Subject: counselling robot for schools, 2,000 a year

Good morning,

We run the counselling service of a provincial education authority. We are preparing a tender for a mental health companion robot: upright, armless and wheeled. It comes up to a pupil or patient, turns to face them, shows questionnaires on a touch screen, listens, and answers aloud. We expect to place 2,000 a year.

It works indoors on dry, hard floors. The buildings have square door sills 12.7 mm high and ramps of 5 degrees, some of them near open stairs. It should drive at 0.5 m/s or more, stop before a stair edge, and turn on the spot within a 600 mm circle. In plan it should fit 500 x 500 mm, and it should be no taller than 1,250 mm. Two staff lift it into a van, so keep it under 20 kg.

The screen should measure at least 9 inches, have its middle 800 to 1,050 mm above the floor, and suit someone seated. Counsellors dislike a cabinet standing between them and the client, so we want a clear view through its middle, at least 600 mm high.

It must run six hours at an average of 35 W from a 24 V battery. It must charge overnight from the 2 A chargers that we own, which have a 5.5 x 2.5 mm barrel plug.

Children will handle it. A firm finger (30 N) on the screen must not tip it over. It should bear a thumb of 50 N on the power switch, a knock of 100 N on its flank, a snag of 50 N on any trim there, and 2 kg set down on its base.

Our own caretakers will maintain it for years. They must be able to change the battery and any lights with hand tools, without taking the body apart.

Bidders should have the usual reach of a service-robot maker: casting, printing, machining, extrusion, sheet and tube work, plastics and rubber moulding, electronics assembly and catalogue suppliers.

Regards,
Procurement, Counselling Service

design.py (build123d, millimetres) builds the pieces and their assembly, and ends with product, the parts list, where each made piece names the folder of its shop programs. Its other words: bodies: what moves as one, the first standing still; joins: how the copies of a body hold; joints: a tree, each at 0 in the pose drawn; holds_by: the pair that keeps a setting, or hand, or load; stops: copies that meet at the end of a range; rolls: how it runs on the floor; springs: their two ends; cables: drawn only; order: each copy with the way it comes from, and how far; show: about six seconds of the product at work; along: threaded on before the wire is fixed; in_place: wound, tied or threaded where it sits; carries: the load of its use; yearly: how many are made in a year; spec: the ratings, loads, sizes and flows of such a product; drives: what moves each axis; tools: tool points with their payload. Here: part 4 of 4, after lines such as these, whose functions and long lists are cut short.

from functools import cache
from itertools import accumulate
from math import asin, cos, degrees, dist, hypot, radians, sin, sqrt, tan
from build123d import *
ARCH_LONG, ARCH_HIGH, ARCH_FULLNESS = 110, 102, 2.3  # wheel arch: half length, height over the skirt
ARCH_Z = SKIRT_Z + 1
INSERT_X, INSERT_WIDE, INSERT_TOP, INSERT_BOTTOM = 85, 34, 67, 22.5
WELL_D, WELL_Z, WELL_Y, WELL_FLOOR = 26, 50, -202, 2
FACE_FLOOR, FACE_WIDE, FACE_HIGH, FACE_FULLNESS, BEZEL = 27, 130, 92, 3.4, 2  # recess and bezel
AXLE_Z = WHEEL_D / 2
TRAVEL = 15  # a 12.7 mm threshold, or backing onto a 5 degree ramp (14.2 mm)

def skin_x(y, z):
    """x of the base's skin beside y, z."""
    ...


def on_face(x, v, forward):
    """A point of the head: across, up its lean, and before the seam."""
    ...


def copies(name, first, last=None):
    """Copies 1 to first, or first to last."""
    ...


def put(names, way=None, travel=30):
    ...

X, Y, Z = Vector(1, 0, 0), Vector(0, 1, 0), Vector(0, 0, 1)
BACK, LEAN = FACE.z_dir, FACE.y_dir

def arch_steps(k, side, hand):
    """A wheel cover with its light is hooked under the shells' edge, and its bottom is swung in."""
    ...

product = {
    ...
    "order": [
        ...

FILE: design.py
        put("@rear", -Y, 260), put(copies("Head screw", 4), -Y, 80), put(copies("Floor screw", 7, 8), -Z),
        put(copies("Strut screw", 6), Y, 80), put(copies("Screw plug", 6), Y),
        put("Cap-1", LEAN, 60), put(copies("Cap screw", 4), LEAN, 60),
        put("Microphone array-1", LEAN), put(copies("Microphone screw", 2), LEAN), put("Microphone cover-1", LEAN, 40),
        put("Bezel-1", -BACK), put("Head cover-1", -Y, 60),
        # The wheel covers with their lights, and the battery, go in last: each is plugged in outside the robot, and changed with the shells on.
        *arch_steps(1, -1, "Left"), *arch_steps(2, 1, "Right"),
        put(copies("Cover screw", 4), -Z),
        *({"group": f"strap {k}", "steps": [put(f"Battery strap-{k}"), put(copies("Strap nut", 2 * k - 1, 2 * k), Z, 10)]} for k in (1, 2)),
        {"group": "battery", "steps": [
            put("Battery tray-1"), put(copies("Battery pad", 2), Z), put("Battery-1", Z), put("@strap 1", Z, 80), put("@strap 2", Z, 80), put(copies("Strap screw", 4), -Z), put("Battery plug-1", -X),
        ]},
        put("@battery", -Z, 100), put(copies("Tray screw", 4), -Z),
        put("Belly cover-1", -Z), put(copies("Belly screw", 8), -Z),
    ],
    "show": [
        {"move": {"power button": 2.5}, "seconds": 0.4},
        {"light": True, "seconds": 0.6},
        {"move": {"roll": 600}, "seconds": 2},  # it drives up to the client
        {"move": {"suspension": TRAVEL}, "seconds": 0.3},  # as at the foot of a ramp
        {"move": {"suspension": 0}, "seconds": 0.3},
        {"move": {"roll": 550, "rear swivel": 180, "front swivel": -180}, "seconds": 0.8},  # the casters swing round as it backs away
        {"move": {"roll": 0}, "seconds": 3},
    ],
    "spec": {"size": [430, 438, 1100], "grams": 16000, "volts": 24, "watts": 35, "run_hours": 6, "loads": [
        {"joint": "left wheel", "newton_metres": 3},
        {"on": "Display-1", "newtons": 30, "way": [round(c, 3) for c in BACK], "at": [round(c, 1) for c in on_face(0, 0, FACE_FLOOR + BEZEL)]},  # a firm finger
        {"on": "Power switch-1", "newtons": 50, "way": [0, 1, 0], "at": [-INSERT_X, WELL_Y, WELL_Z]},  # a thumb
        {"on": "Right wheel cover-1", "newtons": 100, "way": [-1, 0, 0], "at": [round(skin_x(0, AXLE_Z), 1), 0, AXLE_Z]},  # a knock
        {"on": "Right light arch-1", "newtons": 50, "way": [1, 0, 0], "at": [round(skin_x(0, ARCH_Z + ARCH_HIGH), 1), 0, ARCH_Z + ARCH_HIGH - 1]},  # a snag on its lip
    ]},
}
